Our mining college's drone club wants to start mapping pillars in underground stone mines, so that the rock mechanics people can see spalling without standing under it. We need a battery quadcopter that carries a depth camera and computer down there, and we'd build about 12 a year for ourselves and partner schools. Students will fly it and knock it about, so a damaged corner must come off with ordinary hex keys.

Some equipment is already bought. The depth camera is 61 mm across and 26 mm deep, with two M3 holes 38 mm apart in its back; keep at least 90% of its 70 by 55 degree view clear. The tracking camera is 108 x 24.5 x 12.5 mm, with two M3 holes 50 mm apart. The computer is 101.6 mm square, with holes at 95 x 90.4 mm, and draws 36 W at 19 V. I want 9 minutes of hover with all of it running and 15% left in the battery. Now and then we'd add 0.2 kg of extra instrument underneath.

There's no satellite signal below, so it has to hold position by itself; the headings are dusty but dry, and we bring floodlights. Outside the portal it should navigate by satellite. It must take a touch against rock at 1 m/s without the blades hitting anything, and a level landing at 1 m/s. Our flight permit stops at 4 kg all up. It rides in a pickup box, so keep it under 1.2 m across the widest diagonal and 450 mm high when packed; 600 mm is fine when flying. Battery changes should need no tools, even with gloves on.

The designer's answer:

**Nine minutes and what they let me weigh**

Endurance sets most of this aircraft. A 22.2 V, 4.5 Ah pack would hold 99.9 Wh, and with 15% left I could spend 85 Wh. Nine minutes would then allow about 560 W, with 50 W of it for computer and sensors. That leaves 510 W for hover.

With four 330 mm propellers, each disc is 0.0855 m². At 3.6 kg each lifts 8.8 N, and the ideal power is 4 x 8.8 x √(8.8 / (2 x 1.2 x 0.0855)) = 230 W. At 45% overall efficiency that is about 510 W, so 3.6 kg is the most that such a pack would carry for nine minutes. The aircraft weighs about 3.87 kg, so I use 5.5 Ah, or 122 Wh. At 350 Wh a litre the cells fill 0.35 litre, and a case of 136 x 78 x 51 mm has 0.41 litre between its grip and its contacts. Blades of 254 mm would make a narrower aircraft, but need 30% more hover power and bring the flight down to under eight minutes. Blades of 381 mm would save power, but their tips would reach the corners of the side sensor bars in plan; the 330 mm blades pass them by 25 mm.

The motors stand on a 650 mm diagonal, driving the propellers directly. At 350 rpm/V a motor gives 0.027 N m an ampere. A lift of 8.8 N takes about 0.15 N m at 5,000 rpm, and hover at 3.87 kg 0.16 N m at 5,200 rpm, against 0.3 rated and 0.5 peak. I count on 6,600 rpm at most: 8.8 x (6,600/5,000)² = 15 N and 0.26 N m a rotor. The thrust stand must confirm these estimates.

Yaw is weak on large, slow propellers, so each motor is rolled 3° about its arm. The side thrust, 8.8 x sin 3° at 325 mm, adds 0.15 N m, as much as the drag torque itself, and costs 0.14% of lift.

**Arms that hold their own controllers**

The speed controllers could sit in the centre, but the space between the plates already takes the power board, flight controller and radio. I put each in its arm's outer end, where the motor plugs straight into it. The board is 18 mm wide, which leads to a 22 mm tube with a 0.8 mm wall and a 20.4 mm bore. A pad and an aluminium bridge carry its heat to the arm.

The tube is 7075 aluminium, sawn and milled. Two slit collars, 82 and 130 mm from the centre, hold it between two 1.2 mm plates set 32 mm apart. A leg pushing with 56 N, 192 mm beyond the outer collar's face, gives 10.8 N m; over a section modulus of 272 mm³ that is 40 MPa. A wall's 150 N on a guard, at 45° to the arm, makes 20 N m and 75 MPa, against a yield near 500 MPa. Strength is ample, but stiffness is not. With about 0.3 kg at the tip and 86 N/mm, the arm rings near 85 Hz, and hover is 86 Hz. A 28 mm tube would reach about 124 Hz, but the same collar wall would need a centre frame 6 mm deeper. I drew 22 mm, but an arm that rings in hover can shake the aircraft out of control, so it must become the 28 mm tube, with wider collars and motor seats. At 6,600 rpm the rotors reach 110 Hz, and a built arm must prove to ring above that. The 124 Hz take the collars as rigid: if the tube can tilt in them, 48 mm apart, I get about 111 Hz, and less with bars on the guards, so tube and collar spacing must be worked out with both. I also buy balanced motors and propellers, and put the camera deck on four soft mounts, though with its cameras far forward that deck may itself rock near 75 Hz, too close to hover. Its mounts must be half as stiff, which gives 53 Hz. These are the first things to measure.

A pin in the inner collar takes a notch in the arm's root and sets length and cant. The pin stands 0.55 mm off centre and enters the lower plate, so that collar cannot be fitted the wrong way round. At the outer end, a milled seat and cap pinch the tube, with a dowel to clock them. The screws bear on steel limiters, so the printed leg strut does not carry their preload.

**Touching rock and touching down**

Full ducts would protect the blades all round, but they are heavy. I use an open guard at each corner: a rim at 208 mm radius over 142° of arc, on four spokes. Its inner face is 39 mm outside the blade tips. At 1 m/s, 3.87 kg brings 1.9 J; a rim of 6 N/mm gives 25 mm, so the wall stays off the blades.

The guards are nylon, printed in powder, because 48 a year do not justify a mould. They are hollow, with 1.1 mm walls, and the powder leaves through windows. The rim's windows lie beside the spokes, so that mid-span, where a wall bends it most, stays closed. Tubes of 5 mm link neighbouring guards.

Rigid legs that gave 3 mm would stop a 1 m/s landing at about 17 g. Mine slide 15 mm. Each spring rises from 28 to 42 N and two greased O-rings rub with about 14 N, so four legs absorb 4 x (35 + 14) x 0.015 = 2.9 J. The landing brings 1.9 J plus 0.6 J of weight over the stroke, and at 4 kg 2.6 J in all, which springs of 22 to 36 N would only just take. The peak is 56 N a leg, or about 6 g. Afterwards 28 N push each leg out against 10 N of weight and 14 N of friction; the softer springs could stop up to 2 mm short. Leg tubes, bushes and plungers are turned, and the silicone feet are pressed.

**Seeing, thinking and finding north**

Five bars with stereo cameras and sonars, four around the sides and one below, hold position under the floodlights. The pack lies on top of the frame in a printed bay, which leaves the belly free for the extra instrument. It slides over a sprung tongue; an ejector holds it against the barb with 25 N and throws it 4 mm when a thumb frees it.

The bay's roof starts the computer stack: converter, an acrylic deck, the computer, then a second acrylic deck with both cameras. The depth camera's face stands 7.5 mm ahead of that deck's edge, so the deck is out of its view.

The compass shares a disc with the satellite receiver and needs distance from the battery leads. Hover draws about 28 A through a pair about 7 mm apart: at 100 mm that makes 3.9 µT, at 275 mm about 0.5 µT. A fixed mast would break the packed height, so it folds toward the tail, on a friction joint with stops at both ends.

**Leads, building and repair**

Battery current passes an XT90 plug, good for 40 A lasting and 90 A peak; an XT60 bears 30 A, which hover at 4 kg already draws. Each controller limits its draw to 14 A, so the total stays at 60 A, and the flight controller allows more than 40 A for only ten seconds at a time. Each arm has a 20 A fuse. Supply, signal and antenna leads run through the arms, and liners cover the plates' lead slots.

Building starts on the lower plate: collars, arms, controllers, power board and flight electronics. The upper plate closes it and the collar bolts are tightened. Then come belly, bay, sensor plate with mast, and the stack. Motors, legs, guards and links follow, and the propellers and battery go on last. For repair, a corner comes off by its link, guard and pinch screws and its plugs. The flight controller lifts out through the upper plate once the battery is out.

**Against the brief**

- Permit, 4 kg: open, as my estimate is only 3% below it. My first budget was 3.4 kg. The aluminium pieces bring it to about 3.6 kg, leads, plugs and board parts to 3.74 kg, and the 5.5 Ah pack to 3.87 kg. It must be weighed, and again once the changes below have added theirs.
- Nine minutes: not yet shown. Hover takes 510 x (3.87/3.6)^1.5 = 568 W, and computer and sensors at full load about 60 W, not 50, so 0.85 x 122 Wh / 628 W gives 9.9 minutes. Even at 4 kg, 0.85 x 122 Wh / (597 + 60 W) gives 9.5 minutes; a 4.5 Ah pack would give only about 8.5 in the lighter aircraft. That rests on my guess of 45% efficiency, where 4 kg needs 43%, so it has to be timed in hover, and the pack's maker must confirm 5.5 Ah in this case.
- Extra 0.2 kg: missed. With it the aircraft would weigh 3.87 + 0.2 = 4.07 kg, past the permit, so the instrument could fly only in place of the guards, which weigh more than it does. That bares the blades to rock and hands, so the guards must stay on and the frame be lightened until everything comes within 4 kg. Arms and guards will add more, so a new weight list must show that this can be done.
- Bought equipment: met. The mounting holes match, at 38, 50 and 95 x 90.4 mm, and the converter gives 65 W for the computer's 36 W.
- Diagonal, 1.2 m: met at 1,074 mm.
- Height: met, 502 mm of 600 flying and 399 mm of 450 packed.
- Rock at 1 m/s: to be tested on the guards for an upright wall. Missed for overhangs and the roof, since the blades turn about 5 mm above the rim with nothing over them. A sharp corner at the middle of a link will bend the tube above about 0.6 m/s. Each guard needs bars over its blades, screwed on after the propeller, and the links must take (1/0.6)² = 2.8 times the energy; weight and camera view have to be worked out.
- Landing at 1 m/s: to be drop-tested. On paper the legs can absorb 2.9 J, against the 2.5 J that a level landing brings, or 2.6 J at 4 kg, a margin that rests on the rings' friction. One leg alone absorbs only a quarter of the energy.
- Depth camera's view: met by estimate, with under 5% covered, by the front link, guards and blades at the lower edge. The bars over the blades must keep the total under 10%.
- Holding position, and satellite navigation outside: to be tested.
- Gloved battery change: no tools needed; the thumb latch and plug are to be tried with gloves.
- Hex-key repair: met. Guard, pinch and link clip joints all have M3 hex socket screws. The clips' screws go into inserts, because small tapping screws would need a screwdriver.
- Dust: to be tested. The computer stack is open, and the motor bearings have only their shields. If dust gets in, the stack needs a filtered cover and the bearings rubber seals.

The model that follows is still without the wider arms, the bars over the blades, the stronger links, the softer deck mounts and a lighter frame. It should not be released until arms, guards, links, mounts and weight are right.

design.py (build123d, millimetres) builds the pieces and their assembly, and ends with product, the parts list, where each made piece names the folder of its shop programs. Its other words: bodies: what moves as one, the first standing still; joins: how the copies of a body hold; joints: a tree, each at 0 in the pose drawn; stops: copies that meet at the end of a range; springs: their two ends; cables: drawn only; order: each copy with the way it comes from, and how far; show: about six seconds of the product at work; yearly: how many are made in a year; spec: the ratings, loads, sizes and flows of such a product; drives: what moves each axis; tools: tool points with their payload; balances: it walks, flies, swims or balances; tolerances: datums, sizes and fits that matter, by piece. Part 1 of 3:

FILE: design.py
"""Mine pillar inspection quadcopter: 650 mm frame, linked guards, lidar camera on an open computer stack.

The tail is +x, the left side -y. Heights are measured from the arms' centre line.
"""
from math import atan, cos, degrees, pi, radians, sin, sqrt, tan

from build123d import *


# Airframe
MOTOR_R = 325
AZIMUTHS = (135, 225, 315, 45)  # front right, front left, rear left, rear right
SPINS = (1, -1, 1, -1)  # 1: anticlockwise from above
CANT = 3  # each motor is rolled about its arm, so that its thrust helps its drag torque in yaw
PLATE_T, ROOF_T = 1.2, 1.5
DECK_GAP = 16  # centre line to each centre plate
PLATE_OUT = DECK_GAP + PLATE_T
EAR_R, EAR_HALF = 135, 17.5
UPPER_SIDE, LOWER_SIDE, WAIST, WAIST_HALF, NOSE = 80, 94, 80, 27, 148
EAR_SLOT, GRILLE_RS, GRILLE_W, GRILLE_SIDE = (26, 9), (100, 107, 114, 121, 128), 4, 50
NOSE_WINDOW, NOSE_WINDOW_X, PLUG_NOTCH = (74, 68), -99, (24, 4)
TUBE_D, TUBE_WALL, TUBE_ROOT, TUBE_END = 22, 0.8, 75, 7  # the end lies beyond the motor's axis
TUBE_L = MOTOR_R + TUBE_END - TUBE_ROOT
CLAMP_RS, CLAMP_T, CLAMP_BOLT, CLAMP_BORE, CLAMP_SLIT, CLAMP_THREAD, SPLIT = (82, 130), 6, 14, TUBE_D + 0.05, 2, 8, 0.25
CLAMP_RELIEF = (20, 3)
# A pin in the inner clamp takes a notch in the arm's root, and so sets its cant and its length. It stands off centre and
# goes on into the lower plate, which accepts each clamp only the way round that its rotor needs
ROOT_PIN_L, ROOT_PIN_Y = 8, round((TUBE_D - TUBE_WALL) / 2 * sin(radians(CANT)), 2)
LEAD_SLOT, UPPER_SLOT_Y, LOWER_SLOT_X, GROMMET_L, GROMMET_T = (60, 16), 61, 53, 5, 1.5  # lined ways for the leads
M3, M3_CLEAR, INSERT_D, INSERT_L, CLINCH_D, PILOT_D, SMALL_CLEAR = 3, 3.4, 4, 5, 4.2, 1.7, 2.5

# Motor seat, about the motor's axis with x outward
SEAT_IN, SEAT_OUT, SEAT_HALF, SEAT_CORNER = -16, 20, 17.5, 5
SEAT_TOP, SEAT_BOSS_D, MOTOR_Z, SEAT_HOLE_D = 13, 31.6, 15, 8
CHANNEL_END, ROOM_END, ROOM_HALF, ROOM_HIGH, ROOM_CORNER = 8.5, 17, 7.5, 8, 2.5  # room for the leads
LEAD_HOLE_X, LEAD_HOLE_D, HEAD_POCKET_D, MOTOR_SCREW_Z = 12, 6, 6.2, 11.5
TONGUE_Z, TONGUE_T, TONGUE_HALF, TONGUE_R = 4.5, 4, 12.5, 5
GUARD_SCREWS = [(29, -7), (29, 7), (45, 0)]
PINCH_SCREWS = [(x, y) for x in (-10.5, 6) for y in (-14.2, 14.2)]
CAP_IN, CAP_OUT, CAP_EAR, CAP_WALL, CAP_FILLET, CAP_KEY_X, CAP_KEY_D = -15, 10.5, 7, 1.5, 3.2, 7.55, 3.6
LIMITER_D, LIMITER_L, LIMITER_HEAD = 4.5, 5, (6.6, 0.8)  # the pinch screws draw on the metal cap through these, and only hang the nylon leg
LEG_EAR_Z = -CAP_EAR - LIMITER_L
PINCH_Z, PINCH_THREAD = LEG_EAR_Z - LIMITER_HEAD[1], 8
DOWEL_X, DOWEL_D, DOWEL_L = -6.5, 3, 6  # clocks the seat on its arm, opposite the notch
DOWEL_SEAT_D, DOWEL_HOLE_D, DOWEL_ALONG = DOWEL_D - 0.02, DOWEL_D + 0.1, MOTOR_R + DOWEL_X - TUBE_ROOT
NOTCH_END = CLAMP_RS[0] + DOWEL_D / 2 - TUBE_ROOT
MOTOR_SCREWS = [(r * cos(radians(a)), r * sin(radians(a))) for r, a in ((9.5, 45), (12.5, 135), (9.5, 225), (12.5, 315))]  # the standard 19 x 25 mm motor face
LENS_NECK_D, LENS_HEAD_D, LENS_FLANGE, LENS_DOME, LENS_PLAY = 6, 8, 1.2, 3, 0.3
LED_D, LED_L, LED_PITCH, LED_SOCKET_D = 3, 4.3, 2.54, 3.1  # a T-1 lamp in the back of the lens

# 3510 outrunner, bought whole with its bearings preloaded and its rotor balanced; heights from its seat
BASE_D, BASE_FOOT_D, BASE_T, BASE_RIM, SHOULDER_D, BASE_BORE = 38, 30, 5, 1, 15, 8
BASE_WINDOW_R, BASE_WINDOW_D = 12, 7.5
STATOR_D, STATOR_BORE, STATOR_Z, STATOR_H, SLOTS, COIL_END = 35, 13, 8, 10, 12, 2.5
STATOR_TOP = STATOR_Z + STATOR_H
BEARING_D, BEARING_W, SHAFT_D, SHIM_T, SHIM_D = 9, 4, 4, 0.5, 5.5  # 684 bearings
BEARING_ZS = (SHIM_T, STATOR_TOP - BEARING_W)
POLES, AIR_GAP, MAGNET_ARC, COMB_H = 14, 0.3, 21, 2  # the magnets, north and south in turn, sit in a comb on the bell
RING_D, RING_BORE, RING_Z, RING_H = 41.8, 39.8, 7, 16
BELL_UNDER, BELL_TOP, BELL_RIM, BELL_FLAT_D, BELL_HUB_D, BELL_HUB_Z = 21, 25, 0.8, 24, 17, 19.5
BELL_WINDOWS, BELL_WINDOW_R, BELL_WINDOW_D = 6, 14.5, 8
SHAFT_FOOT, SHAFT_TOP, GROOVE_D, CLIP_T = -2, 31, 3.2, 0.6  # groove for a DIN 6799 clip
PROP_D, PROP_PITCH, HUB_D, HUB_H, PROP_SCREW_R = 330, 114, 22, 14, 6
BLADE = [(9, 13, 5), (22, 20, 3.6), (40, 29, 3), (60, 33, 2.6), (90, 30, 2.1), (120, 24, 1.6), (145, 18, 1.2), (159, 12, 1), (PROP_D / 2, 6, 0.8)]  # radius, chord, thickness

# Speed controller in the arm's end
ESC_L, ESC_W, BOARD_T, ESC_X = 114, 18, 1.6, -65
ESC_HOLES, SUPPLY_HOLE_D = [(-50.5, 0)], 1.75
ESC_POWER_PADS = [(-44, 5.5), (-44, -5.5)]
ESC_SIGNAL_PADS = [(-54.4, 6), (-50.8, 6)]
MR30_X, MR30_PITCH, MR30, MR30_EARS, MR30_PLUG_L = 45, 3.5, (5, 11.6, 5), (5, 6.5), 14  # the motor's keyed three-pole plug, in the arm's mouth
MR30_PINS, MR30_FACE = [(MR30_X, k * MR30_PITCH) for k in (-1, 0, 1)], MR30_X + 4 + MR30[0]
MR30_PEGS = [(MR30_X + MR30_EARS[0], k * MR30_EARS[1]) for k in (-1, 1)]
HEAT_X, HEAT_L, HEAT_W, HEAT_PAD_T = 26, 14, 9, 1.4  # the switches lose their heat through a pad and a bridge to the arm
HEAT_PAD_FREE = 2.5  # as sold: it still presses once it has lifted board and carrier through their play
HEAT_TOP, TUBE_BORE = -BOARD_T / 2 - HEAT_PAD_T, TUBE_D - 2 * TUBE_WALL
CARRIER_D, CARRIER_BORE, CARRIER_RING, CARRIER_FLANGE_D, KEY_W, KEY_R = TUBE_BORE - 0.6, 17.6, 3, 21.4, 3, 12.5
CARRIER_GRIP, CARRIER_SLIDE, CARRIER_LIP = 17, 20, 1  # the board's outer end slides between lips

# Leg
POD_BOTTOM, POD_OUT, STRUT_D, STRUT_END = -20, 24, 15, -104
FIN_W, FIN_T, FIN_FOOT_X = 22, 6, 15
LEG_TUBE_D, LEG_TUBE_BORE, LEG_TUBE_TOP, LEG_TUBE_END = 12, 9.2, -64, -141
BUSH_L, BUSH_SEAT_D, STEM_D, STEM_END, STROKE = 10, 9.4, 6, -164, 15
# Each spring gives 28 to 42 N and its two damper rings rub with about 14 N: the four legs take a landing at 1 m/s and 4 kg, and come back to full length
SPRING_D, SPRING_WIRE, SPRING_FITTED, SPRING_FREE, SPRING_COILS = 8.4, 1, 44, 72, 22
PLUNGER_HEAD_D, PLUNGER_TOP, PLUNGER_SPIGOT = 9, LEG_TUBE_TOP - SPRING_FITTED, 4
DAMPER_CORD, DAMPER_GROOVE_D, DAMPER_GROOVE_W, DAMPER_ZS = 1.5, 6.7, 2, (PLUNGER_TOP - 4, PLUNGER_TOP - 9)
BEAD_Z, BEAD_W, BEAD_D = STEM_END + 3, 2, 4.6  # a bead in the foot sits in a groove of the stem
FOOT_D, FOOT_NECK_D, FOOT_TOP, LEG_L, FOOT_ROUND = 20, 16, -135, 168, 3
FOOT_RIBS, FOOT_RIB_H, FOOT_CAP = (-139, -145.5, -152), 3.5, -158.5
ANTENNA = (0.8, 14, 60)
ARM_Z = (LEG_L - FOOT_ROUND) * cos(radians(CANT)) + (FOOT_D / 2 - FOOT_ROUND) * sin(radians(CANT)) + FOOT_ROUND

# Guards
RIM_R, RIM_W, RIM_H, RIM_Z, RIM_WALL = 208, 8, 8.5, 37, 1.1
SPOKE_ANGLES, SPOKE_W, SPOKE_H, SPOKE_WALL, SPOKE_ROOT = (-69, -24, 24, 69), 10, 12, 1.1, 24
KNEE_R, KNEE_Z, KNEE_H, HUB_R = 186, 18.5, 10, 50
SPOKE_WINDOW, SPOKE_WINDOW_RS = (14, 4.5), range(70, 180, 20)  # spokes and rim are hollow, and open between cross ribs
RIM_WINDOW, RIM_WINDOW_ANGLES = (12, 4.5), (-62, -54, -32, -16, 16, 32, 54, 62)  # the rim is closed in the middle of each span, where a wall bends it most
GUARD_Z, GUARD_HUB_H = TONGUE_Z + TONGUE_T, 7
PAD_R, PAD_AT, PAD_T, LINK_D, LINK_WALL = RIM_R + RIM_W / 2, 15, 9.5, 5, 0.5  # flat pads, square to the frame's sides
CLIP_L, CLIP_W, CLIP_H, CLIP_LIP, CLIP_SOCKET, CLIP_SCREW = 19, 9, 14.5, 3, 10, 4

# Between the plates
POWER_BOARD, POWER_BOARD_Y, STANDOFF_H, POWER_HOLE_D, INSULATOR_T = (80, 64), -62, 6, 3.2, 0.5
POWER_HOLES = [(x, y) for x in (-36, 36) for y in (-26, 26)] + [(-2.5, -26), (2, 1)]  # the last two take the push on the plugs
POWER_Z = STANDOFF_H - PLATE_OUT  # on standoffs that are clinched in the lower plate, over an insulating sheet
XT90_AT, XT90_PITCH, XT90, XT90_PLUG_H, XT90_CUP = (-18, -26), 10.9, (21.2, 10.6, 15), 12, (4.5, 4.5)
ARM_SOCKETS, XT30_PITCH, XT30, XT30_PLUG_H, XT30_PIN = [(x, 27) for x in (-8, -22, 22, 8)], 5, (10.2, 5.2, 4), 11, (1.8, 3)
SOCKETS = {"battery data": (9, -27), "controller": (23, -27), "payload": (-8, 1), "sensors": (12, 1)}
PAD, CONTROLLER, RADIO, RADIO_Y = (40, 30, 3), (62, 42, 16), (46, 32, 11), 58
CORE, CORE_SCREWS = (78.5, 53.5, 14), [(x, y) for x in (-35, 35) for y in (-22.5, 22.5)]
LAMP_X, LAMP_DEEP, LAMP_W, LAMP_H, LAMP_Z, LAMP_BORE, LAMP_LENS_D = 66, 12, 28, 27, -2, 14, 16
LAMP_FOOT_Y, LAMP_BOARD, LAMP_HOLE_Y = 9.5, (28, 22), 10.5
LAMP_HOLES = [(-LAMP_HOLE_Y, 0), (LAMP_HOLE_Y, 0)]

# Belly bay and sensor bars
BELLY_POSTS, BELLY_POST_L, BELLY_PLATE = [(x, y) for x in (-53, 53) for y in (-50, 50)], 40, (116, 110)
BELLY_Z, BELLY_BAR_X = -PLATE_OUT - BELLY_POST_L - PLATE_T, 18
BAR_L, BAR_H, BAR_DEEP, BAR_R, BAR_SCREW, SONAR_Y, SONAR_D, STEREO_Y, BAR_SOCKET = 170, 20, 16, 90, 15, 16, 13, 75, 60

# Battery bay
BATTERY, BATTERY_Z = (136, 78, 51), 5
BAY_H, BAY_WALL, BAY_PLAY, BAY_FRONT, BAY_FLOOR, BAY_REAR_T, BAY_WINDOW = 60, 2, 0.5, -60, 4, 6.5, (82, 44)
BAY_SCREWS, BAY_FOOT_T, BAY_RIB = [(x, y) for x in (-56, 56) for y in (-48, 48)], 4, 4
RAIL_Y, RAIL_W, RAMP_TIP, RAMP_TOP, LEAD_IN, GUIDE_PLAY = 23, 4, -108, -86, 3, 0.2
LATCH_ROOT, LATCH_BAR, LATCH_TIP, LATCH_W, LATCH_T, LATCH_BARB, LATCH_PLAY = -42, 11, -84, 24, 2.2, 2.4, 0.7
CONTACT_Z, CONTACT_NOSE, CONTACT_SCREW_Y, CONTACT_FLANGE, CONTACT_TAIL = 30, (24, 12), 16.5, 2, 10
BAY_REAR = BATTERY[0] / 2 + LATCH_PLAY
# The ejector holds the pack against the latch with 25 N, and still has 15 N when it has thrown it 4 mm
EJECTOR_Z, EJECTOR_D, EJECTOR_HEAD, EJECTOR_STEM, EJECTOR_THROW, EJECTOR_FLOOR = 14, 8, 7, 4, 4, 2.2
EJECTOR_SPRING_D, EJECTOR_WIRE, EJECTOR_FITTED, EJECTOR_FREE, EJECTOR_COILS = 7.5, 0.9, 12, 22, 8
EJECTOR_GROOVE = EJECTOR_HEAD + EJECTOR_FITTED + EJECTOR_FLOOR + EJECTOR_THROW
EJECTOR_L = EJECTOR_GROOVE + CLIP_T + 1.7
# Two struts of the bay, each (foot, top), brace each tongue of the sensor plate: the sensor bars ring from 170 Hz, the rotors turn at 110 at most
STRUT_R, STRUT_HALF, STRUT_ROD, STRUT_BOSS = BAR_R - 5, 28, 4.5, (6, 8)
BAY_STRUTS = [((-58, 43, 12), (-STRUT_R, 47)), ((-48, 46, 3), (-STRUT_HALF, STRUT_R)), ((48, 46, 3), (STRUT_HALF, STRUT_R)), ((72, 40, 3), (STRUT_R, STRUT_HALF))]
STRUT_SCREWS = [(x, side * y) for foot, (x, y) in BAY_STRUTS for side in (-1, 1)]

# Computer stack
POSTS = [(x, y) for x in (-47.5, 47.5) for y in (-45.2, 45.2)]  # the 95 x 90.4 mm holes of a 4 inch computer board
POST_AF, POST_L, POST_STUD, POST_THREAD = 6, 26, 7, 8
DECK, DECK_T, LOW_DECK_T, COMPUTER, WASHER_T = (125, 120), 3, 2, 101.6, 0.5
SENSOR_Z = PLATE_OUT + BAY_H
SENSOR_TOP = SENSOR_Z + ROOF_T
LOW_DECK_Z = SENSOR_TOP + POST_L
COMPUTER_Z = LOW_DECK_Z + LOW_DECK_T + POST_L
TOP_DECK_Z = COMPUTER_Z + BOARD_T + POST_L
MOUNT_D, MOUNT_H, MOUNT_THREAD = 8, 10, 5.5  # the top deck with both cameras rides on four soft mounts, at under 40 Hz
TOP_POST = (POST_L - MOUNT_H, POST_STUD)
CONVERTER, CONVERTER_X = (36, 60), 34
CONVERTER_SCREWS = [(CONVERTER_X + x, y) for x in (-14, 14) for y in (-26, 26)]
COOLER_SCREWS = [(20, -28), (20, 28)]
PORT_DEEP, PORT_H, PORT_YS, PORT_OUT = 17, 16, (-30, -10, 10, 30), 52
LIDAR_D, LIDAR_T, LIDAR_X, LIDAR_Z, LIDAR_SCREW, LIDAR_SOCKET = 61, 26, -44, 200, 19, -115
TRACKER, TRACKER_X, TRACKER_SCREW = (12.5, 108, 24.5), -57.5, 25
TRACKER_Z = TOP_DECK_Z - 0.5 - TRACKER[2] / 2
BRACKET_T, BRACKET_END, BRACKET_SCREWS = 3, -28, [(-34, -18), (-34, 18)]

# Mast, about its pivot
MAST_Y, PIVOT_Z, MAST_D, MAST_L, MAST_TOP = 71, 114, 6, 200, 209
KNUCKLE_W, KNUCKLE_T, MAST_SOCKET = 14, 9, 18
KNUCKLE_TOP, FORK_GAP = MAST_TOP - MAST_L + MAST_SOCKET, KNUCKLE_T + 0.04
MAST_FOOT_W, MAST_FOOT_T, MAST_EAR_TOP, MAST_SCREW_X, MAST_WINDOW, PIVOT_D, PIVOT_BORE = 17, 14, 7, 5, (-15.5, 9), 4, 4.1
FORK_RELIEF = (5, 9)  # lets one cheek follow the knuckle as it wears
DISC_SPRING_D, DISC_SPRING_BORE, DISC_SPRING_T, DISC_SPRING_H = 12, 4.2, 0.6, 0.75  # DIN 2093, set from 1 mm: 480 N, which hold 1.4 N m
FLANGE_D, FLANGE_T, FLANGE_BOSS_D, FLANGE_TIP_D, FLANGE_H, DISC_D, DISC_H, TIE_ZS = 34, 2, 10, 8, 16, 62, 11, (158, 72)
MAST_BASE_T, TIE_Y = 3, MAST_D / 2 + 1.8
SHORT_POST = (POST_L - MAST_BASE_T, POST_STUD + MAST_BASE_T)  # the two posts that stand on the mast's base

UP = (Align.CENTER, Align.CENTER, Align.MIN)
DOWN = (Align.CENTER, Align.CENTER, Align.MAX)
FLIP = Rot(180, 0, 0)


def polar(r, t, angle):
    """The point r along and t across a line at that angle."""
    c, s = cos(radians(angle)), sin(radians(angle))
    return (r * c - t * s, r * s + t * c)


def block(x0, x1, y0, y1, z0, z1):
    """A box between those faces."""
    return Solid.make_box(x1 - x0, y1 - y0, z1 - z0, Plane((x0, y0, z0)))


def turned(profile):
    """A body of revolution about z from (radius, height) corners."""
    with BuildPart() as body:
        with BuildSketch(Plane.XZ) as section:
            Polygon(*profile, align=None)
        revolve(section.sketch, Axis.Z)
    return body.part


def tube(d, wall, length):
    with BuildPart() as body:
        with BuildSketch():
            Circle(d / 2)
            Circle(d / 2 - wall, mode=Mode.SUBTRACT)
        extrude(amount=length)
    return body.part


# ---------------------------------------------------------------- centre frame

CLAMP_BOLTS = [polar(r, t, a) for a in AZIMUTHS for r in CLAMP_RS for t in (-CLAMP_BOLT, CLAMP_BOLT)]
ROOT_PINS = [polar(CLAMP_RS[0], spin * ROOT_PIN_Y, a) for a, spin in zip(AZIMUTHS, SPINS)]
POWER_SCREWS = [(x, POWER_BOARD_Y + y) for x, y in POWER_HOLES]
LAMP_SCREWS = [(LAMP_X + LAMP_DEEP / 2, y) for y in (-LAMP_FOOT_Y, LAMP_FOOT_Y)]


def centre_outline(side, nose):
    """Four ears for the clamps, straight sides and a hollow tail; the front has a nose or is like the tail."""
    ear_side, ear_end = polar(EAR_R, EAR_HALF, 45), polar(EAR_R, -EAR_HALF, 45)
    rear = [(WAIST, WAIST_HALF), (WAIST + 6, WAIST_HALF + 28), polar(EAR_R - 12, -EAR_HALF, 45), ear_end, ear_side, (side - EAR_HALF * sqrt(2), side)]
    front = [(-x, y) for x, y in rear[::-1]]
    if nose:
        front = front[:2] + [(-NOSE, EAR_R * sqrt(2) - NOSE)]
    half = rear + front
    with BuildSketch() as outline:
        Polygon(*half, *[(x, -y) for x, y in half[::-1]], align=None)
        corners = outline.vertices()
        hollow = corners.filter_by(lambda v: abs(v.X) < WAIST + 7 and abs(v.Y) < WAIST_HALF + 29)
        fillet([v for v in corners if v not in hollow], 3)
        fillet(outline.vertices().filter_by(lambda v: abs(v.X) < WAIST + 7 and abs(v.Y) < WAIST_HALF + 29), 60)
        with PolarLocations(sum(CLAMP_RS) / 2, 4, 45):
            RectangleRounded(*EAR_SLOT, 2, mode=Mode.SUBTRACT)
        with Locations(*CLAMP_BOLTS):
            Circle(M3_CLEAR / 2, mode=Mode.SUBTRACT)
    return outline.sketch


def make_upper_plate():
    outline = centre_outline(UPPER_SIDE, nose=True)
    with BuildPart() as plate:
        with BuildSketch():
            add(outline)
            for r in GRILLE_RS:
                start, end = EAR_HALF + 1, r - GRILLE_SIDE * sqrt(2)
                for way in (1, -1):
                    with Locations(polar(r, way * (start + end) / 2, way * 135)):
                        SlotOverall(end - start, GRILLE_W, rotation=way * 45, mode=Mode.SUBTRACT)
            RectangleRounded(88, 84, 8, mode=Mode.SUBTRACT)  # with the battery out, the flight controller lifts through here
            with Locations((NOSE_WINDOW_X, 0)):
                RectangleRounded(*NOSE_WINDOW, 8, mode=Mode.SUBTRACT)
            with Locations((XT90_AT[0], -UPPER_SIDE - PLUG_NOTCH[1])):  # finger room at the battery's plug
                RectangleRounded(PLUG_NOTCH[0], 4 * PLUG_NOTCH[1], 3, mode=Mode.SUBTRACT)
            with Locations((0, -UPPER_SLOT_Y), (0, UPPER_SLOT_Y)):
                SlotOverall(*LEAD_SLOT, mode=Mode.SUBTRACT)
            with Locations(*BAY_SCREWS):
                Circle(CLINCH_D / 2, mode=Mode.SUBTRACT)
        extrude(amount=PLATE_T)
    return plate.part


def make_lower_plate():
    outline = centre_outline(LOWER_SIDE, nose=False)
    with BuildPart() as plate:
        with BuildSketch():
            add(outline)
            with Locations((-19, POWER_BOARD_Y + 2), (19, POWER_BOARD_Y + 2)):  # windows
                RectangleRounded(21, 46, 8, mode=Mode.SUBTRACT)
            with Locations((-56, 0)):
                RectangleRounded(26, 64, 8, mode=Mode.SUBTRACT)
            with Locations((LOWER_SLOT_X, 0)):
                SlotOverall(*LEAD_SLOT, rotation=90, mode=Mode.SUBTRACT)
            with Locations((0, 33), (0, 82)):
                SlotOverall(56, 12, mode=Mode.SUBTRACT)
            with Locations((0, -24)):
                SlotOverall(48, 12, mode=Mode.SUBTRACT)
            with Locations((-31, RADIO_Y), (31, RADIO_Y)):
                SlotOverall(28, 13, rotation=90, mode=Mode.SUBTRACT)
            with Locations(*BELLY_POSTS, *CORE_SCREWS, *LAMP_SCREWS, *ROOT_PINS):
                Circle(M3_CLEAR / 2, mode=Mode.SUBTRACT)
            with Locations(*POWER_SCREWS):
                Circle(CLINCH_D / 2, mode=Mode.SUBTRACT)
        extrude(amount=PLATE_T)
    return plate.part


def make_slot_liner():
    """Keeps the leads off a slot's cut edge; its flange lies on z = 0."""
    length, width = LEAD_SLOT
    with BuildPart() as liner:
        for grow, amount in ((4, 1), (-0.4, -PLATE_T - 1)):
            with BuildSketch():
                SlotOverall(length + grow, width + grow)
                SlotOverall(length - 2.6, width - 2.6, mode=Mode.SUBTRACT)
            extrude(amount=amount)
    return liner.part


def arm_clamp_blank():
    """The clamp's outside, with a relief under the upper plate that lets its jaw flex."""
    length, deep = CLAMP_RELIEF
    with BuildSketch() as outline:
        RectangleRounded(2 * EAR_HALF, 2 * DECK_GAP, 0.8)
        with Locations((0, DECK_GAP - deep + 4)):
            SlotOverall(length, 8, mode=Mode.SUBTRACT)
    return outline.sketch


def make_arm_clamp():
    """A slit collar; the arm runs along z and the plates lie on y = -DECK_GAP and DECK_GAP. The bolt on +x draws it shut."""
    outline = arm_clamp_blank()
    with BuildPart() as clamp:
        extrude(outline, CLAMP_T / 2, both=True)
        Cylinder(CLAMP_BORE / 2, CLAMP_T, mode=Mode.SUBTRACT)
        add(block(0, EAR_HALF, -CLAMP_SLIT / 2, CLAMP_SLIT / 2, -CLAMP_T, CLAMP_T), mode=Mode.SUBTRACT)
        for x, side, d, depth in ((CLAMP_BOLT, 1, M3_CLEAR, DECK_GAP), (CLAMP_BOLT, -1, M3, DECK_GAP), (ROOT_PIN_Y, -1, DOWEL_SEAT_D, DECK_GAP),
                                  *((-CLAMP_BOLT, side, d, depth) for side in (-1, 1) for d, depth in ((M3, CLAMP_THREAD), (2.5, CLAMP_THREAD + 2)))):
            with Locations(Pos(x, side * DECK_GAP, 0) * Rot(side * 90, 0, 0)):
                Cylinder(d / 2, depth, align=UP, mode=Mode.SUBTRACT)
    return clamp.part


def make_arm_tube():
    with BuildPart() as arm:
        with BuildSketch():
            Circle(TUBE_D / 2)
            Circle(TUBE_BORE / 2, mode=Mode.SUBTRACT)
        extrude(amount=TUBE_L)
        with Locations(Pos(0, 0, DOWEL_ALONG) * Rot(0, -90, 0)):
            Cylinder(DOWEL_HOLE_D / 2, TUBE_D, align=UP, mode=Mode.SUBTRACT)
        with BuildSketch(Plane.YZ):
            SlotOverall(2 * NOTCH_END, DOWEL_HOLE_D, rotation=90)
        extrude(amount=TUBE_D, mode=Mode.SUBTRACT)
    return arm.part


def make_arm_grommet():
    bore, shank = TUBE_BORE / 2 - GROMMET_T, TUBE_BORE / 2 + 0.02
    return turned([(bore + 0.8, -GROMMET_T), (TUBE_D / 2, -GROMMET_T), (TUBE_D / 2, 0), (shank, 0), (shank, GROMMET_L - 1), (shank - 0.5, GROMMET_L), (bore, GROMMET_L), (bore, 0)])


# ---------------------------------------------------------------- arm's end

def seat_outline(grow=0):
    with BuildSketch() as outline:
        with Locations(((SEAT_IN + SEAT_OUT) / 2, 0)):
            RectangleRounded(SEAT_OUT - SEAT_IN + 2 * grow, 2 * (SEAT_HALF + grow), SEAT_CORNER + grow)
    return outline.sketch


def tongue_outline():
    """The seat seen from above, with the tongue that carries the guard."""
    tip = GUARD_SCREWS[-1][0] + TONGUE_R
    knee = GUARD_SCREWS[0][0] + 4
    body = seat_outline()
    with BuildSketch() as outline:
        Polygon((0, -TONGUE_HALF), (knee, -TONGUE_HALF), (tip, -TONGUE_R), (tip, TONGUE_R), (knee, TONGUE_HALF), (0, TONGUE_HALF), align=None)
        add(body)
        fillet(outline.vertices().filter_by(lambda v: v.X > SEAT_OUT + 1), 4)
        fillet(outline.vertices().filter_by(lambda v: abs(v.X - SEAT_OUT) < 0.01), 3.5)
    return outline.sketch


def lead_room():
    with BuildSketch() as room:
        with Locations((ROOM_END - 7, 0)):
            RectangleRounded(14, 2 * ROOM_HALF, ROOM_CORNER)
    return room.sketch


def make_motor_seat():
    """Upper half of the pinch clamp on the arm's end; it carries the motor and the guard."""
    outline, tongue, room = seat_outline(), tongue_outline(), lead_room()
    with BuildPart() as seat:
        extrude(Plane.XY.offset(SPLIT) * outline, SEAT_TOP - SPLIT)
        extrude(Plane.XY.offset(TONGUE_Z) * tongue, TONGUE_T)
        with Locations((0, 0, SEAT_TOP)):
            Cylinder(SEAT_BOSS_D / 2, MOTOR_Z - SEAT_TOP, align=UP)
        with BuildSketch(Plane.YZ.offset(SEAT_IN)):
            Circle(TUBE_D / 2)
        extrude(amount=CHANNEL_END - SEAT_IN, mode=Mode.SUBTRACT)
        extrude(room, ROOM_HIGH, mode=Mode.SUBTRACT)
        with BuildSketch(Plane.YZ.offset(ROOM_END)):
            Circle(LENS_NECK_D / 2)
        extrude(amount=SEAT_OUT - ROOM_END, mode=Mode.SUBTRACT)
        for d, height, places in ((HEAD_POCKET_D, MOTOR_SCREW_Z, MOTOR_SCREWS), (M3_CLEAR, MOTOR_Z, MOTOR_SCREWS + GUARD_SCREWS), (SEAT_HOLE_D, MOTOR_Z, [(0, 0)]),
                                  (LEAD_HOLE_D, MOTOR_Z, [(LEAD_HOLE_X, 0)]), (DOWEL_SEAT_D, MOTOR_Z, [(DOWEL_X, 0)]),
                                  (M3, SPLIT + PINCH_THREAD, PINCH_SCREWS), (2.5, SPLIT + PINCH_THREAD + 2, PINCH_SCREWS)):
            with Locations(*places):
                Cylinder(d / 2, height, align=UP, mode=Mode.SUBTRACT)
    return seat.part


def pinch_cap_outline():
    with BuildSketch() as outline:
        Circle(TUBE_D / 2 + CAP_WALL)
        Rectangle(2 * SEAT_HALF, 2 * CAP_EAR)
        fillet(outline.vertices().filter_by(lambda v: abs(v.X) < TUBE_D / 2 + CAP_WALL and abs(abs(v.Y) - CAP_EAR) < 0.01), CAP_FILLET)
        Circle(TUBE_D / 2, mode=Mode.SUBTRACT)
        with Locations((0, -SPLIT)):
            Rectangle(2 * SEAT_HALF, TUBE_D, align=(Align.CENTER, Align.MIN), mode=Mode.SUBTRACT)
    return outline.sketch


def make_pinch_cap():
    """Lower half of the pinch clamp; the arm runs along z, from the motor's axis, and y is up."""
    outline = pinch_cap_outline()
    with BuildPart() as cap:
        extrude(Plane.XY.offset(CAP_IN) * outline, CAP_OUT - CAP_IN)
        for d, places in ((M3_CLEAR, PINCH_SCREWS), (CAP_KEY_D, [(CAP_KEY_X, 0)])):
            with Locations(*[Pos(across, 0, along) * Rot(90, 0, 0) for along, across in places]):
                Cylinder(d / 2, TUBE_D, align=UP, mode=Mode.SUBTRACT)
    return cap.part


def make_limiter():
    (head, t), bore = LIMITER_HEAD, M3_CLEAR / 2 - 0.05
    return turned([(bore, 0), (head / 2, 0), (head / 2, t), (LIMITER_D / 2, t), (LIMITER_D / 2, t + LIMITER_L), (bore, t + LIMITER_L)])


FIN_LEAN = degrees(atan((POD_OUT - FIN_FOOT_X) / (POD_BOTTOM - STRUT_END)))
ANTENNA_AT = Pos(FIN_FOOT_X - FIN_T / 2, 0, STRUT_END) * Rot(0, FIN_LEAN, 0)


def make_leg_strut():
    """Hangs under the pinch cap, with the leg's socket and the hollow antenna fin."""
    outline, room = seat_outline(), lead_room()
    with BuildPart() as strut:
        with BuildSketch(Plane.XY.offset(LEG_EAR_Z)):
            add(outline)
        with BuildSketch(Plane.XY.offset(POD_BOTTOM)):
            with Locations(((POD_OUT - 12) / 2, 0)):
                RectangleRounded(POD_OUT + 12, FIN_W + 1, 2.5)
        loft()
        extrude(Plane.XY.offset(LEG_EAR_Z) * outline, -SPLIT - LEG_EAR_Z)
        with Locations((0, 0, POD_BOTTOM)):
            Cylinder(STRUT_D / 2, POD_BOTTOM - STRUT_END, align=DOWN)
            Cone(STRUT_D / 2, STRUT_D / 2 + 2.5, 8, align=DOWN)
        for x, z in ((POD_OUT - 0.3, POD_BOTTOM), (FIN_FOOT_X, STRUT_END)):
            with BuildSketch(Plane.XY.offset(z)):
                with Locations((x - FIN_T / 2, 0)):
                    RectangleRounded(FIN_T, FIN_W, 2)
        loft()
        with Locations((STRUT_D / 2, 0, STRUT_END)):
            Box(6, 10, 4, align=UP)
        with BuildSketch(Plane.YZ.offset(SEAT_IN)):
            Circle(TUBE_D / 2 + CAP_WALL + 0.6)
            Rectangle(2 * SEAT_HALF, 2 * CAP_EAR)
        extrude(amount=CAP_OUT + 0.3 - SEAT_IN, mode=Mode.SUBTRACT)
        extrude(room, -ROOM_HIGH - 6, mode=Mode.SUBTRACT)
        with BuildSketch(Plane.YZ.offset(ROOM_END)):
            Circle(LENS_NECK_D / 2)
        extrude(amount=SEAT_OUT - ROOM_END, mode=Mode.SUBTRACT)
        with Locations(*PINCH_SCREWS):
            Cylinder(LIMITER_D / 2, -LEG_EAR_Z, align=DOWN, mode=Mode.SUBTRACT)
        for x, y in PINCH_SCREWS:
            with BuildSketch(Plane.XY.offset(LEG_EAR_Z)):
                with Locations((x, y * 1.2)):
                    SlotCenterToCenter(0.4 * abs(y), LIMITER_HEAD[0] + 0.4, rotation=90)
            extrude(amount=POD_BOTTOM, mode=Mode.SUBTRACT)
        with Locations((0, 0, STRUT_END)):
            Cylinder(LEG_TUBE_D / 2 + 0.15, LEG_TUBE_TOP - STRUT_END, align=UP, mode=Mode.SUBTRACT)
            Cone(LEG_TUBE_D / 2 + 0.5, LEG_TUBE_D / 2, 0.5, align=UP, mode=Mode.SUBTRACT)
        with Locations((0, 0, LEG_TUBE_TOP)):
            Cylinder(2.5, 4, align=UP, mode=Mode.SUBTRACT)
        with Locations((0, 0, LEG_TUBE_TOP + 4)):
            Cylinder(5, -LEG_TUBE_TOP - 4, align=UP, mode=Mode.SUBTRACT)
        with Locations(ANTENNA_AT * Pos(0, 0, -2)):
            Box(3, ANTENNA[1] + 0.6, 87, align=UP, mode=Mode.SUBTRACT)
        with Locations(Pos(21, 0, -24) * Rot(0, -32, 0)):
            Cylinder(1.8, 15, align=UP, mode=Mode.SUBTRACT)
    return strut.part


LEG_TUBE_L = LEG_TUBE_TOP - LEG_TUBE_END


def make_leg_tube():
    return turned([(BUSH_SEAT_D / 2 + 0.3, 0), (LEG_TUBE_D / 2 - 0.3, 0), (LEG_TUBE_D / 2, 0.3), (LEG_TUBE_D / 2, LEG_TUBE_L), (LEG_TUBE_BORE / 2 + 0.4, LEG_TUBE_L),
                   (LEG_TUBE_BORE / 2, LEG_TUBE_L - 1.2), (LEG_TUBE_BORE / 2, BUSH_L + 0.3), (BUSH_SEAT_D / 2, BUSH_L), (BUSH_SEAT_D / 2, 0.3)])


BUSH_D, BUSH_BORE = BUSH_SEAT_D + 0.04, STEM_D


def make_leg_bush():
    return turned([(BUSH_BORE / 2, 0), (BUSH_D / 2, 0), (BUSH_D / 2, BUSH_L - 0.4), (BUSH_D / 2 - 0.4, BUSH_L), (BUSH_BORE / 2 + 0.3, BUSH_L), (BUSH_BORE / 2, BUSH_L - 0.3)])


PLUNGER_STEM, PLUNGER_SHOULDER = STEM_D - 0.12, LEG_TUBE_END + BUSH_L


def bead(r):
    return [(r, BEAD_Z), (BEAD_D / 2, BEAD_Z), (BEAD_D / 2, BEAD_Z + BEAD_W), (r, BEAD_Z + BEAD_W)]


def make_leg_plunger():
    stem, head, floor, half = PLUNGER_STEM / 2, PLUNGER_HEAD_D / 2, DAMPER_GROOVE_D / 2, DAMPER_GROOVE_W / 2
    grooves = [corner for z in sorted(DAMPER_ZS) for corner in ((head, z - half), (floor, z - half), (floor, z + half), (head, z + half))]
    return turned([(0, STEM_END), (stem - 0.5, STEM_END), (stem, STEM_END + 0.5), *bead(stem), (stem, PLUNGER_SHOULDER), (head - 0.3, PLUNGER_SHOULDER), (head, PLUNGER_SHOULDER + 0.3),
                   *grooves, (head, PLUNGER_TOP), (stem, PLUNGER_TOP), (stem, PLUNGER_TOP + PLUNGER_SPIGOT), (0, PLUNGER_TOP + PLUNGER_SPIGOT)])


def make_damper_ring():
    """O-ring 6.5 x 1.5; the leg's bore squeezes it by a sixth. Rings and bore are fitted with PTFE grease, which the land between the rings stores."""
    with BuildPart() as ring:
        Torus((6.5 + DAMPER_CORD) / 2, DAMPER_CORD / 2)
    return ring.part


def make_leg_spring():
    return tube(SPRING_D, SPRING_WIRE, SPRING_FITTED)


FOOT_FLOOR, FOOT_BORE, FOOT_SOCKET_D = LEG_TUBE_END - STROKE, LEG_TUBE_D + 0.8, STEM_D - 0.5


def foot_body():
    """The ribbed outside of the foot."""
    with BuildPart() as body:
        with BuildSketch(Plane.XZ) as section:
            ribs = [p for z in FOOT_RIBS for p in ((FOOT_NECK_D / 2, z), (FOOT_D / 2, z - 0.5), (FOOT_D / 2, z - FOOT_RIB_H + 0.5), (FOOT_NECK_D / 2, z - FOOT_RIB_H))]
            Polygon((0, FOOT_TOP), (FOOT_NECK_D / 2, FOOT_TOP), *ribs, (FOOT_NECK_D / 2, FOOT_CAP), (FOOT_D / 2, FOOT_CAP - 0.5), (FOOT_D / 2, -LEG_L), (0, -LEG_L), align=None)
            fillet(section.vertices().group_by(Axis.Y)[0].sort_by(Axis.X)[-1], FOOT_ROUND)
        revolve(axis=Axis.Z)
    return body.part


def foot_hollow():
    return turned([(0, FOOT_TOP), (FOOT_BORE / 2, FOOT_TOP), (FOOT_BORE / 2, FOOT_FLOOR), (FOOT_SOCKET_D / 2, FOOT_FLOOR), *bead(FOOT_SOCKET_D / 2)[::-1], (FOOT_SOCKET_D / 2, STEM_END), (0, STEM_END)])


def make_foot():
    body, hollow = foot_body(), foot_hollow()
    with BuildPart() as foot:
        add(body)
        add(hollow, mode=Mode.SUBTRACT)
    return foot.part


def make_antenna():
    with BuildPart() as antenna:
        Box(*ANTENNA, align=UP)
    return antenna.part


def make_esc_board():
    with BuildPart() as board:
        with BuildSketch():
            RectangleRounded(ESC_L, ESC_W, 1)
            for d, places in ((SMALL_CLEAR, ESC_HOLES), (SUPPLY_HOLE_D, ESC_POWER_PADS), (1.9, MR30_PINS), (1, MR30_PEGS)):
                with Locations(*places):
                    Circle(d / 2, mode=Mode.SUBTRACT)
        extrude(amount=BOARD_T)
    return board.part


def make_esc_carrier():
    """A ring, a keel and a sleeve whose lips hold the board down on its pad; flange and key are trapped beyond the arm's end."""
    board_end = ESC_X + ESC_L / 2
    inner, sleeve = board_end - ESC_L - CARRIER_SLIDE - 1 - CARRIER_RING, board_end - CARRIER_GRIP
    with BuildPart() as carrier:
        with BuildSketch(Plane.YZ.offset(inner)):
            Circle(CARRIER_D / 2)
        extrude(amount=TUBE_END - inner)
        with BuildSketch(Plane.YZ.offset(TUBE_END)):
            Circle(CARRIER_FLANGE_D / 2)
            Rectangle(KEY_W, KEY_R, align=(Align.CENTER, Align.MAX))
        extrude(amount=CHANNEL_END - TUBE_END - 0.4)
        with BuildSketch(Plane.YZ.offset(inner)):
            Circle(CARRIER_BORE / 2)
            Rectangle(ESC_W - 2 * CARRIER_LIP, CARRIER_D, mode=Mode.INTERSECT)
        extrude(amount=CHANNEL_END - inner, mode=Mode.SUBTRACT)
        add(block(inner + CARRIER_RING, sleeve, -11, 11, -7, 11), mode=Mode.SUBTRACT)
        add(block(sleeve, board_end + 0.3, -11, 11, -BOARD_T / 2 - 0.15, BOARD_T / 2 + 0.15), mode=Mode.SUBTRACT)
        add(block(ESC_X + MR30_FACE, TUBE_END - CARRIER_RING, -11, 11, 3.5, 11), mode=Mode.SUBTRACT)  # bares the plug once the carrier is drawn out 20 mm
        with Locations(*[(ESC_X + x, 0, -BOARD_T / 2) for x, y in ESC_HOLES]):
            Cylinder(2.7, 8.4, align=DOWN)
            Cylinder(PILOT_D / 2, 6.5, align=DOWN, mode=Mode.SUBTRACT)
        with Locations((ESC_X + HEAT_X, 0, -CARRIER_D / 2)):
            Box(HEAT_L + 0.4, HEAT_W + 0.4, CARRIER_D / 2, mode=Mode.SUBTRACT)
    return carrier.part


def keyed_outline(width, height, cut, grow=0):
    """The outline of an XT or MR plug: two corners are cut off, so that it goes in one way only."""
    x, y = width / 2 + grow, height / 2 + grow
    with BuildSketch() as outline:
        Polygon((-x, -y), (x - cut, -y), (x, -y + cut), (x, y - cut), (x - cut, y), (-x, y), align=None)
    return outline.sketch


def make_phase_socket():
    """MR30, lying on the controller's board (z = 0), in its coordinates."""
    length, width, height = MR30
    nose = keyed_outline(width, height, 1.2, -0.7)
    with BuildPart() as socket:
        add(block(MR30_FACE - length, MR30_FACE, -width / 2, width / 2, 0, height))
        extrude(Plane.YZ.offset(MR30_FACE) * Pos(0, height / 2) * nose, 5)
        for x, y in MR30_PINS:
            add(block(x - 0.6, MR30_FACE - length, y - 0.6, y + 0.6, height / 2 - 0.6, height / 2 + 0.6))
            with Locations((x, y, height / 2 + 0.6)):
                Cylinder(0.9, height / 2 + 3.2, align=DOWN)
        with Locations((MR30_PEGS[0][0], 0, 0)):
            Box(2, 2 * MR30_EARS[1] + 2.4, 2, align=UP)
        with Locations(*MR30_PEGS):
            Cylinder(0.45, 2.4, align=DOWN)
    return socket.part


def make_phase_plug():
    """It is pushed on against x; x = 0 is its mouth."""
    shell, room = keyed_outline(*MR30[1:], 1.4), keyed_outline(*MR30[1:], 1.2, -0.72)
    with BuildPart() as plug:
        extrude(Plane.YZ * shell, MR30_PLUG_L)
        extrude(Plane.YZ * room, 5.3, mode=Mode.SUBTRACT)
    return plug.part


def heat_bridge_outline():
    with BuildSketch() as outline:
        Circle(TUBE_BORE / 2)
        with Locations((0, HEAT_TOP)):
            Rectangle(HEAT_W, TUBE_BORE, align=(Align.CENTER, Align.MAX), mode=Mode.INTERSECT)
    return outline.sketch


def make_heat_bridge():
    """The arm runs along z; the pad presses the bridge into its bore."""
    outline = heat_bridge_outline()
    with BuildPart() as bridge:
        extrude(outline, HEAT_L / 2, both=True)
    return bridge.part


def make_thermal_pad():
    with BuildPart() as pad:
        Box(HEAT_L, HEAT_W, HEAT_PAD_T, align=DOWN)
    return pad.part


LENS_NECK_L = SEAT_OUT - ROOM_END + 2 * LENS_PLAY
LENS_BACK = -LENS_NECK_L - LENS_FLANGE


def make_arm_lens():
    """A spool that is trapped between seat and strut; z points outward from the foot of its head."""
    neck, head = LENS_NECK_D / 2 - LENS_PLAY, LENS_HEAD_D / 2
    with BuildPart() as lens:
        with BuildSketch(Plane.XZ) as section:
            Polygon((0, LENS_BACK), (head, LENS_BACK), (head, -LENS_NECK_L), (neck, -LENS_NECK_L), (neck, 0), (head, 0), (head, LENS_DOME), (0, LENS_DOME), align=None)
            fillet(section.vertices().group_by(Axis.Y)[-1].sort_by(Axis.X)[-1], LENS_DOME - 0.5)
        revolve(axis=Axis.Z)
        with Locations((0, 0, LENS_BACK)):
            Cylinder(LED_SOCKET_D / 2, LED_L + 0.3, align=UP, mode=Mode.SUBTRACT)
    return lens.part


def make_arm_led():
    with BuildPart() as led:
        Cylinder(LED_D / 2, LED_L, align=UP)
        fillet(led.edges().sort_by(Axis.Z)[-1], LED_D / 2 - 0.1)
        Cylinder(1.9, 1, align=DOWN)
    return led.part


# ---------------------------------------------------------------- motor and propeller

BASE_WINDOWS = [polar(BASE_WINDOW_R, 0, a) for a in range(0, 360, 90)]
BELL_HOLES = [polar(BELL_WINDOW_R, 0, 30 + 360 * k / BELL_WINDOWS) for k in range(BELL_WINDOWS)]
PROP_SCREWS = [(-PROP_SCREW_R, 0), (PROP_SCREW_R, 0)]
RING_TOP = RING_Z + RING_H


def make_motor_base():
    seat, lower, upper = BEARING_D / 2, BEARING_ZS[0] + BEARING_W, BEARING_ZS[1]
    body = turned([(seat + 0.3, 0), (BASE_FOOT_D / 2, 0), (BASE_D / 2, BASE_T - BASE_RIM), (BASE_D / 2, BASE_T), (SHOULDER_D / 2, BASE_T), (SHOULDER_D / 2, STATOR_Z),
                   (STATOR_BORE / 2, STATOR_Z), (STATOR_BORE / 2, STATOR_TOP - 0.4), (STATOR_BORE / 2 - 0.4, STATOR_TOP), (seat + 0.3, STATOR_TOP), (seat, STATOR_TOP - 0.3),
                   (seat, upper), (BASE_BORE / 2, upper), (BASE_BORE / 2, lower), (seat, lower), (seat, 0.3)])
    with BuildPart() as base:
        add(body)
        with Locations(*BASE_WINDOWS):
            Cylinder(BASE_WINDOW_D / 2, BASE_T, align=UP, mode=Mode.SUBTRACT)
        with Locations(*MOTOR_SCREWS):
            Cylinder(M3 / 2, BASE_T, align=UP, mode=Mode.SUBTRACT)
    return base.part


def make_motor_stator():
    with BuildPart() as core:
        with BuildSketch(Plane.XY.offset(STATOR_Z)):
            Circle(STATOR_D / 2)
            Circle(STATOR_D / 2 - 1.3, mode=Mode.SUBTRACT)
            with PolarLocations(STATOR_D / 2, SLOTS, 180 / SLOTS):
                Rectangle(4, 2, mode=Mode.SUBTRACT)
            Circle(STATOR_BORE / 2 + 2.3)
            with PolarLocations(12.4, SLOTS):
                Rectangle(8.6, 2.8)
            Circle(STATOR_BORE / 2, mode=Mode.SUBTRACT)
        extrude(amount=STATOR_H)
    return core.part


def make_stator_winding():
    with BuildPart() as coil:
        for r, width in ((9.5, 4.4), (15.4, 6.8)):
            with BuildSketch(Plane.YZ.offset(r)):
                with Locations((0, STATOR_Z + STATOR_H / 2)):
                    RectangleRounded(width, STATOR_H + 2 * COIL_END, 1.8)
        loft()
        with Locations((12.4, 0, STATOR_Z)):
            Box(8.6, 2.8, STATOR_H, align=UP, mode=Mode.SUBTRACT)
    with BuildPart() as winding:
        with PolarLocations(0, SLOTS):
            add(coil.part)
        with BuildSketch(Plane.XY.offset(STATOR_Z - COIL_END + 0.4)):
            Circle(12.5)
            Circle(11, mode=Mode.SUBTRACT)
        extrude(amount=1.2)
    return winding.part

def make_motor_bell():
    bore, spigot, magnets = SHAFT_D / 2, RING_BORE / 2, STATOR_D / 2 + AIR_GAP
    body = turned([(bore, STATOR_TOP), (SHIM_D / 2, STATOR_TOP), (SHIM_D / 2, BELL_HUB_Z), (BELL_HUB_D / 2, BELL_HUB_Z), (BELL_HUB_D / 2, BELL_UNDER),
                   (magnets + 0.8, BELL_UNDER), (magnets + 0.8, STATOR_TOP), (spigot, STATOR_TOP), (spigot, RING_TOP), (RING_D / 2, RING_TOP),
                   (RING_D / 2, RING_TOP + BELL_RIM), (BELL_FLAT_D / 2, BELL_TOP), (bore + 0.3, BELL_TOP), (bore, BELL_TOP - 0.3)])
    with BuildPart() as bell:
        add(body)
        with Locations((0, 0, STATOR_TOP)), PolarLocations(magnets + 1.4, POLES, (MAGNET_ARC + 360 / POLES) / 2):
            Box(1.2, 1.4, COMB_H, align=DOWN)
        with Locations(*BELL_HOLES):
            Cylinder(BELL_WINDOW_D / 2, BELL_TOP, align=UP, mode=Mode.SUBTRACT)
        with Locations(*PROP_SCREWS):
            Cylinder(M3 / 2, BELL_TOP, align=UP, mode=Mode.SUBTRACT)
    return bell.part


def make_rotor_ring():
    return turned([(RING_BORE / 2, RING_Z), (RING_D / 2, RING_Z), (RING_D / 2, RING_TOP), (RING_BORE / 2 + 0.3, RING_TOP), (RING_BORE / 2, RING_TOP - 0.3)])


def make_rotor_magnet():
    with BuildPart() as magnet:
        with BuildSketch(Plane.XZ):
            with Locations((STATOR_D / 2 + AIR_GAP, STATOR_Z)):
                Rectangle((RING_BORE - STATOR_D) / 2 - AIR_GAP, STATOR_H, align=Align.MIN)
        revolve(axis=Axis.Z, revolution_arc=MAGNET_ARC)
    return magnet.part


GROOVE_TOP = 0.05


def make_motor_shaft():
    r = SHAFT_D / 2
    return turned([(0, SHAFT_FOOT), (r - 0.3, SHAFT_FOOT), (r, SHAFT_FOOT + 0.3), (r, -CLIP_T), (GROOVE_D / 2, -CLIP_T), (GROOVE_D / 2, GROOVE_TOP), (r, GROOVE_TOP),
                   (r, SHAFT_TOP - 0.3), (r - 0.3, SHAFT_TOP), (0, SHAFT_TOP)])


def propeller(spin):
    """13 x 4.5 inch, two blades; the leading edge is the higher one."""
    with BuildPart() as blade:
        for r, chord, thick in BLADE:
            angle = min(degrees(atan(PROP_PITCH / (2 * pi * r))), 28)
            foil = lambda *points: [polar(spin * u * chord, v * thick, spin * angle) for u, v in points]
            with BuildSketch(Plane(origin=(r, 0, HUB_H / 2), x_dir=(0, 1, 0), z_dir=(1, 0, 0))):
                with BuildLine():
                    Spline(*foil((-0.55, 0), (-0.2, 0.58), (0.15, 0.75), (0.38, 0.48), (0.45, 0)))
                    Spline(*foil((0.45, 0), (0.36, -0.24), (0.1, -0.25), (-0.25, -0.16), (-0.55, 0)))
                make_face()
        loft()
    with BuildPart() as prop:
        Cylinder(HUB_D / 2, HUB_H, align=UP)
        fillet(prop.edges().sort_by(Axis.Z)[-1], 1.5)
        with PolarLocations(0, 2):
            add(blade.part)
        Cylinder(SHAFT_D / 2 + 0.02, SHAFT_TOP - BELL_TOP + 1, align=UP, mode=Mode.SUBTRACT)
        with Locations(*[(y, x, HUB_H) for x, y in PROP_SCREWS]):
            CounterBoreHole(1.6, 3.1, HUB_H / 2)
    return prop.part


def make_anticlockwise_propeller():
    return propeller(1)


def make_clockwise_propeller():
    return propeller(-1)


# ---------------------------------------------------------------- guards

def pad_place(side):
    """On a guard's pad: x outward through its screw, y along the link, toward the neighbouring guard for side 1 and away from it for side -1."""
    return Rot(0, 0, side * 45) * Pos(PAD_R, -side * PAD_AT, RIM_Z)


def guard_spoke():
    """A box section along x, open below between cross ribs; its crank up to the rim is a channel."""
    top, low, high, w = GUARD_Z + SPOKE_H, KNEE_Z - KNEE_H / 2, KNEE_Z + KNEE_H / 2, SPOKE_WALL
    tip, head = (RIM_R + 3, RIM_Z - RIM_H / 2), (RIM_R - 3, RIM_Z + RIM_H / 2 - 1.5)
    with BuildPart() as spoke:
        with BuildSketch(Plane.XZ) as side:
            Polygon((15, GUARD_Z), (HUB_R, GUARD_Z), (KNEE_R + 2, low), tip, (tip[0], head[1]), head, (KNEE_R - 2, high), (HUB_R, top), (SPOKE_ROOT, top), (15, GUARD_Z + 2), align=None)
            fillet(side.vertices().filter_by(lambda v: abs(v.X - KNEE_R) < 3), 14)
        extrude(amount=SPOKE_W / 2, both=True)
        with BuildSketch(Plane.XZ):
            Polygon((SPOKE_ROOT + 2, GUARD_Z + w), (HUB_R, GUARD_Z + w), (KNEE_R - 2, low + w), (KNEE_R - 2, low - 2), (RIM_R, low - 2), (RIM_R, RIM_Z - RIM_H), (RIM_R - 7, RIM_Z - 3),
                    (KNEE_R - 1, high - 1.6), (KNEE_R - 8, high - w - 0.2), (HUB_R, top - w), (SPOKE_ROOT + 2, top - w), align=None)
        extrude(amount=SPOKE_W / 2 - w, both=True, mode=Mode.SUBTRACT)
        with BuildSketch():
            with Locations(*[(r, 0) for r in SPOKE_WINDOW_RS]):
                SlotOverall(*SPOKE_WINDOW)
        extrude(amount=KNEE_Z - 2, mode=Mode.SUBTRACT)
    return spoke.part


def make_guard():
    """Its rim gives 6 to 8 N a millimetre, and keeps a wall off the blades up to about 1 m/s."""
    inside, collar, spoke = seat_outline(0.5), seat_outline(3.5), guard_spoke()
    top, ends = GUARD_Z + GUARD_HUB_H, SPOKE_ANGLES[-1] + 2
    with BuildPart() as guard:
        for inset, mode in ((0, Mode.ADD), (RIM_WALL, Mode.SUBTRACT)):
            with BuildSketch(Plane.XZ.rotated((0, 0, inset - ends))):
                with Locations((RIM_R, RIM_Z)):
                    RectangleRounded(RIM_W - 2 * inset, RIM_H - 2 * inset, 1.5 - inset)
            revolve(axis=Axis.Z, revolution_arc=2 * (ends - inset), mode=mode)
        for a in RIM_WINDOW_ANGLES:
            with BuildSketch(Plane.YZ.rotated((0, 0, a)).offset(RIM_R)):
                with Locations((0, RIM_Z)):
                    SlotOverall(*RIM_WINDOW)
            extrude(amount=-RIM_W, mode=Mode.SUBTRACT)
        with Locations(*[Rot(0, 0, a) for a in SPOKE_ANGLES]):
            add(spoke)
        extrude(Plane.XY.offset(GUARD_Z) * collar, GUARD_HUB_H)
        web = [polar(r, 0, a) for r, a in ((HUB_R - 6, SPOKE_ANGLES[0]), (HUB_R, SPOKE_ANGLES[1]), (HUB_R, 0), (HUB_R, SPOKE_ANGLES[2]), (HUB_R - 6, SPOKE_ANGLES[3]))]
        with BuildSketch(Plane.XY.offset(GUARD_Z)):
            Polygon((0, 0), *web, align=None)
        extrude(amount=2)
        with BuildSketch(Plane.XY.offset(GUARD_Z)):  # a wall ties the spokes' roots to each other
            Polygon(*web, *[(0.95 * x, 0.95 * y) for x, y in web[::-1]], align=None)
        extrude(amount=SPOKE_H - 1)
        with Locations(*[(*polar(HUB_R - 11, 0, a), GUARD_Z) for a in SPOKE_ANGLES]):
            Cylinder(SPOKE_WINDOW[1] / 2, 3, align=UP, mode=Mode.SUBTRACT)
        with Locations(*[(x, y, GUARD_Z) for x, y in GUARD_SCREWS]):
            Cylinder(INSERT_D + 0.3, GUARD_HUB_H, align=UP)
            Cylinder(INSERT_D / 2, SPOKE_H, align=UP, mode=Mode.SUBTRACT)
        extrude(inside, 2 * top, mode=Mode.SUBTRACT)
        add(block(2 * SEAT_IN, 0, -2 * SEAT_HALF, 2 * SEAT_HALF, 0, 2 * top), mode=Mode.SUBTRACT)
        for way in (1, -1):
            with Locations(pad_place(way) * Pos(-PAD_T / 2, way * (CLIP_L / 2 - CLIP_SCREW), 0)):
                Box(PAD_T, CLIP_L + 3, RIM_H + 0.2)
            with Locations(pad_place(way) * Rot(0, 90, 0)):
                Cylinder(M3_CLEAR / 2, 3 * PAD_T, mode=Mode.SUBTRACT)
    with BuildPart() as square_to_frame:
        add(guard.part, rotation=(0, 0, 45))
    return square_to_frame.part


def make_link_clip():
    """Swivels a little on its screw, so that the link lies level between two canted guards."""
    with BuildPart() as clip:
        add(block(-CLIP_LIP, CLIP_W, -CLIP_SCREW, CLIP_L - CLIP_SCREW, -CLIP_H / 2, CLIP_H / 2))
        fillet(clip.edges().filter_by(Axis.Y).group_by(Axis.X)[-1], 2)
        add(block(-CLIP_LIP, 0, -CLIP_SCREW, CLIP_L, -RIM_H / 2 - 1, RIM_H / 2 + 1), mode=Mode.SUBTRACT)
        with Locations(Pos(CLIP_W / 2, CLIP_L - CLIP_SCREW - CLIP_SOCKET, 0) * Rot(-90, 0, 0)):
            Cylinder(LINK_D / 2 + 0.15, CLIP_SOCKET, align=UP, mode=Mode.SUBTRACT)
        with Locations(Rot(0, 90, 0)):
            Cylinder(INSERT_D / 2, INSERT_L + 2, align=UP, mode=Mode.SUBTRACT)
    return clip.part


FRAME = Pos(0, 0, ARM_Z)
ARMS = [FRAME * Rot(0, 0, a) for a in AZIMUTHS]
TIPS = [arm * Pos(MOTOR_R, 0, 0) * Rot(spin * CANT, 0, 0) for arm, spin in zip(ARMS, SPINS)]
MOTORS = [tip * Pos(0, 0, MOTOR_Z) for tip in TIPS]


def clip_place(k, side):
    pad = TIPS[k] * pad_place(side)
    along = Vector(*polar(0, side, AZIMUTHS[k] + side * 45))
    out = Plane(pad).x_dir
    out = (out - along * out.dot(along)).normalized()
    return Location(Plane(origin=pad.position, x_dir=out, z_dir=out.cross(along)))


CLIPS = [clip_place((k + step) % 4, side) for k in range(4) for step, side in ((0, 1), (1, -1))]
SOCKET_FLOORS = [clip * Pos(CLIP_W / 2, CLIP_L - CLIP_SCREW - CLIP_SOCKET, 0) * Rot(-90, 0, 0) for clip in CLIPS]
SPANS = [(a.position - b.position).length for a, b in zip(SOCKET_FLOORS[::2], SOCKET_FLOORS[1::2])]
LONG_LINK_L, LINK_L = (int(2 * span) / 2 for span in SPANS[:2])  # the cant parts the guards at nose and tail, and draws them together at the sides
LINKS = [floor * Pos(0, 0, (span - length) / 2) for floor, span, length in zip(SOCKET_FLOORS[::2], SPANS, 2 * (LONG_LINK_L, LINK_L))]


def make_guard_link():
    return tube(LINK_D, LINK_WALL, LINK_L)


def make_long_guard_link():
    return tube(LINK_D, LINK_WALL, LONG_LINK_L)


# ---------------------------------------------------------------- boards and units in the centre frame

def pins(places, pitch):
    """Plus, then minus, of each two-pole plug."""
    return [(x + side * pitch / 2, y) for x, y in places for side in (-1, 1)]
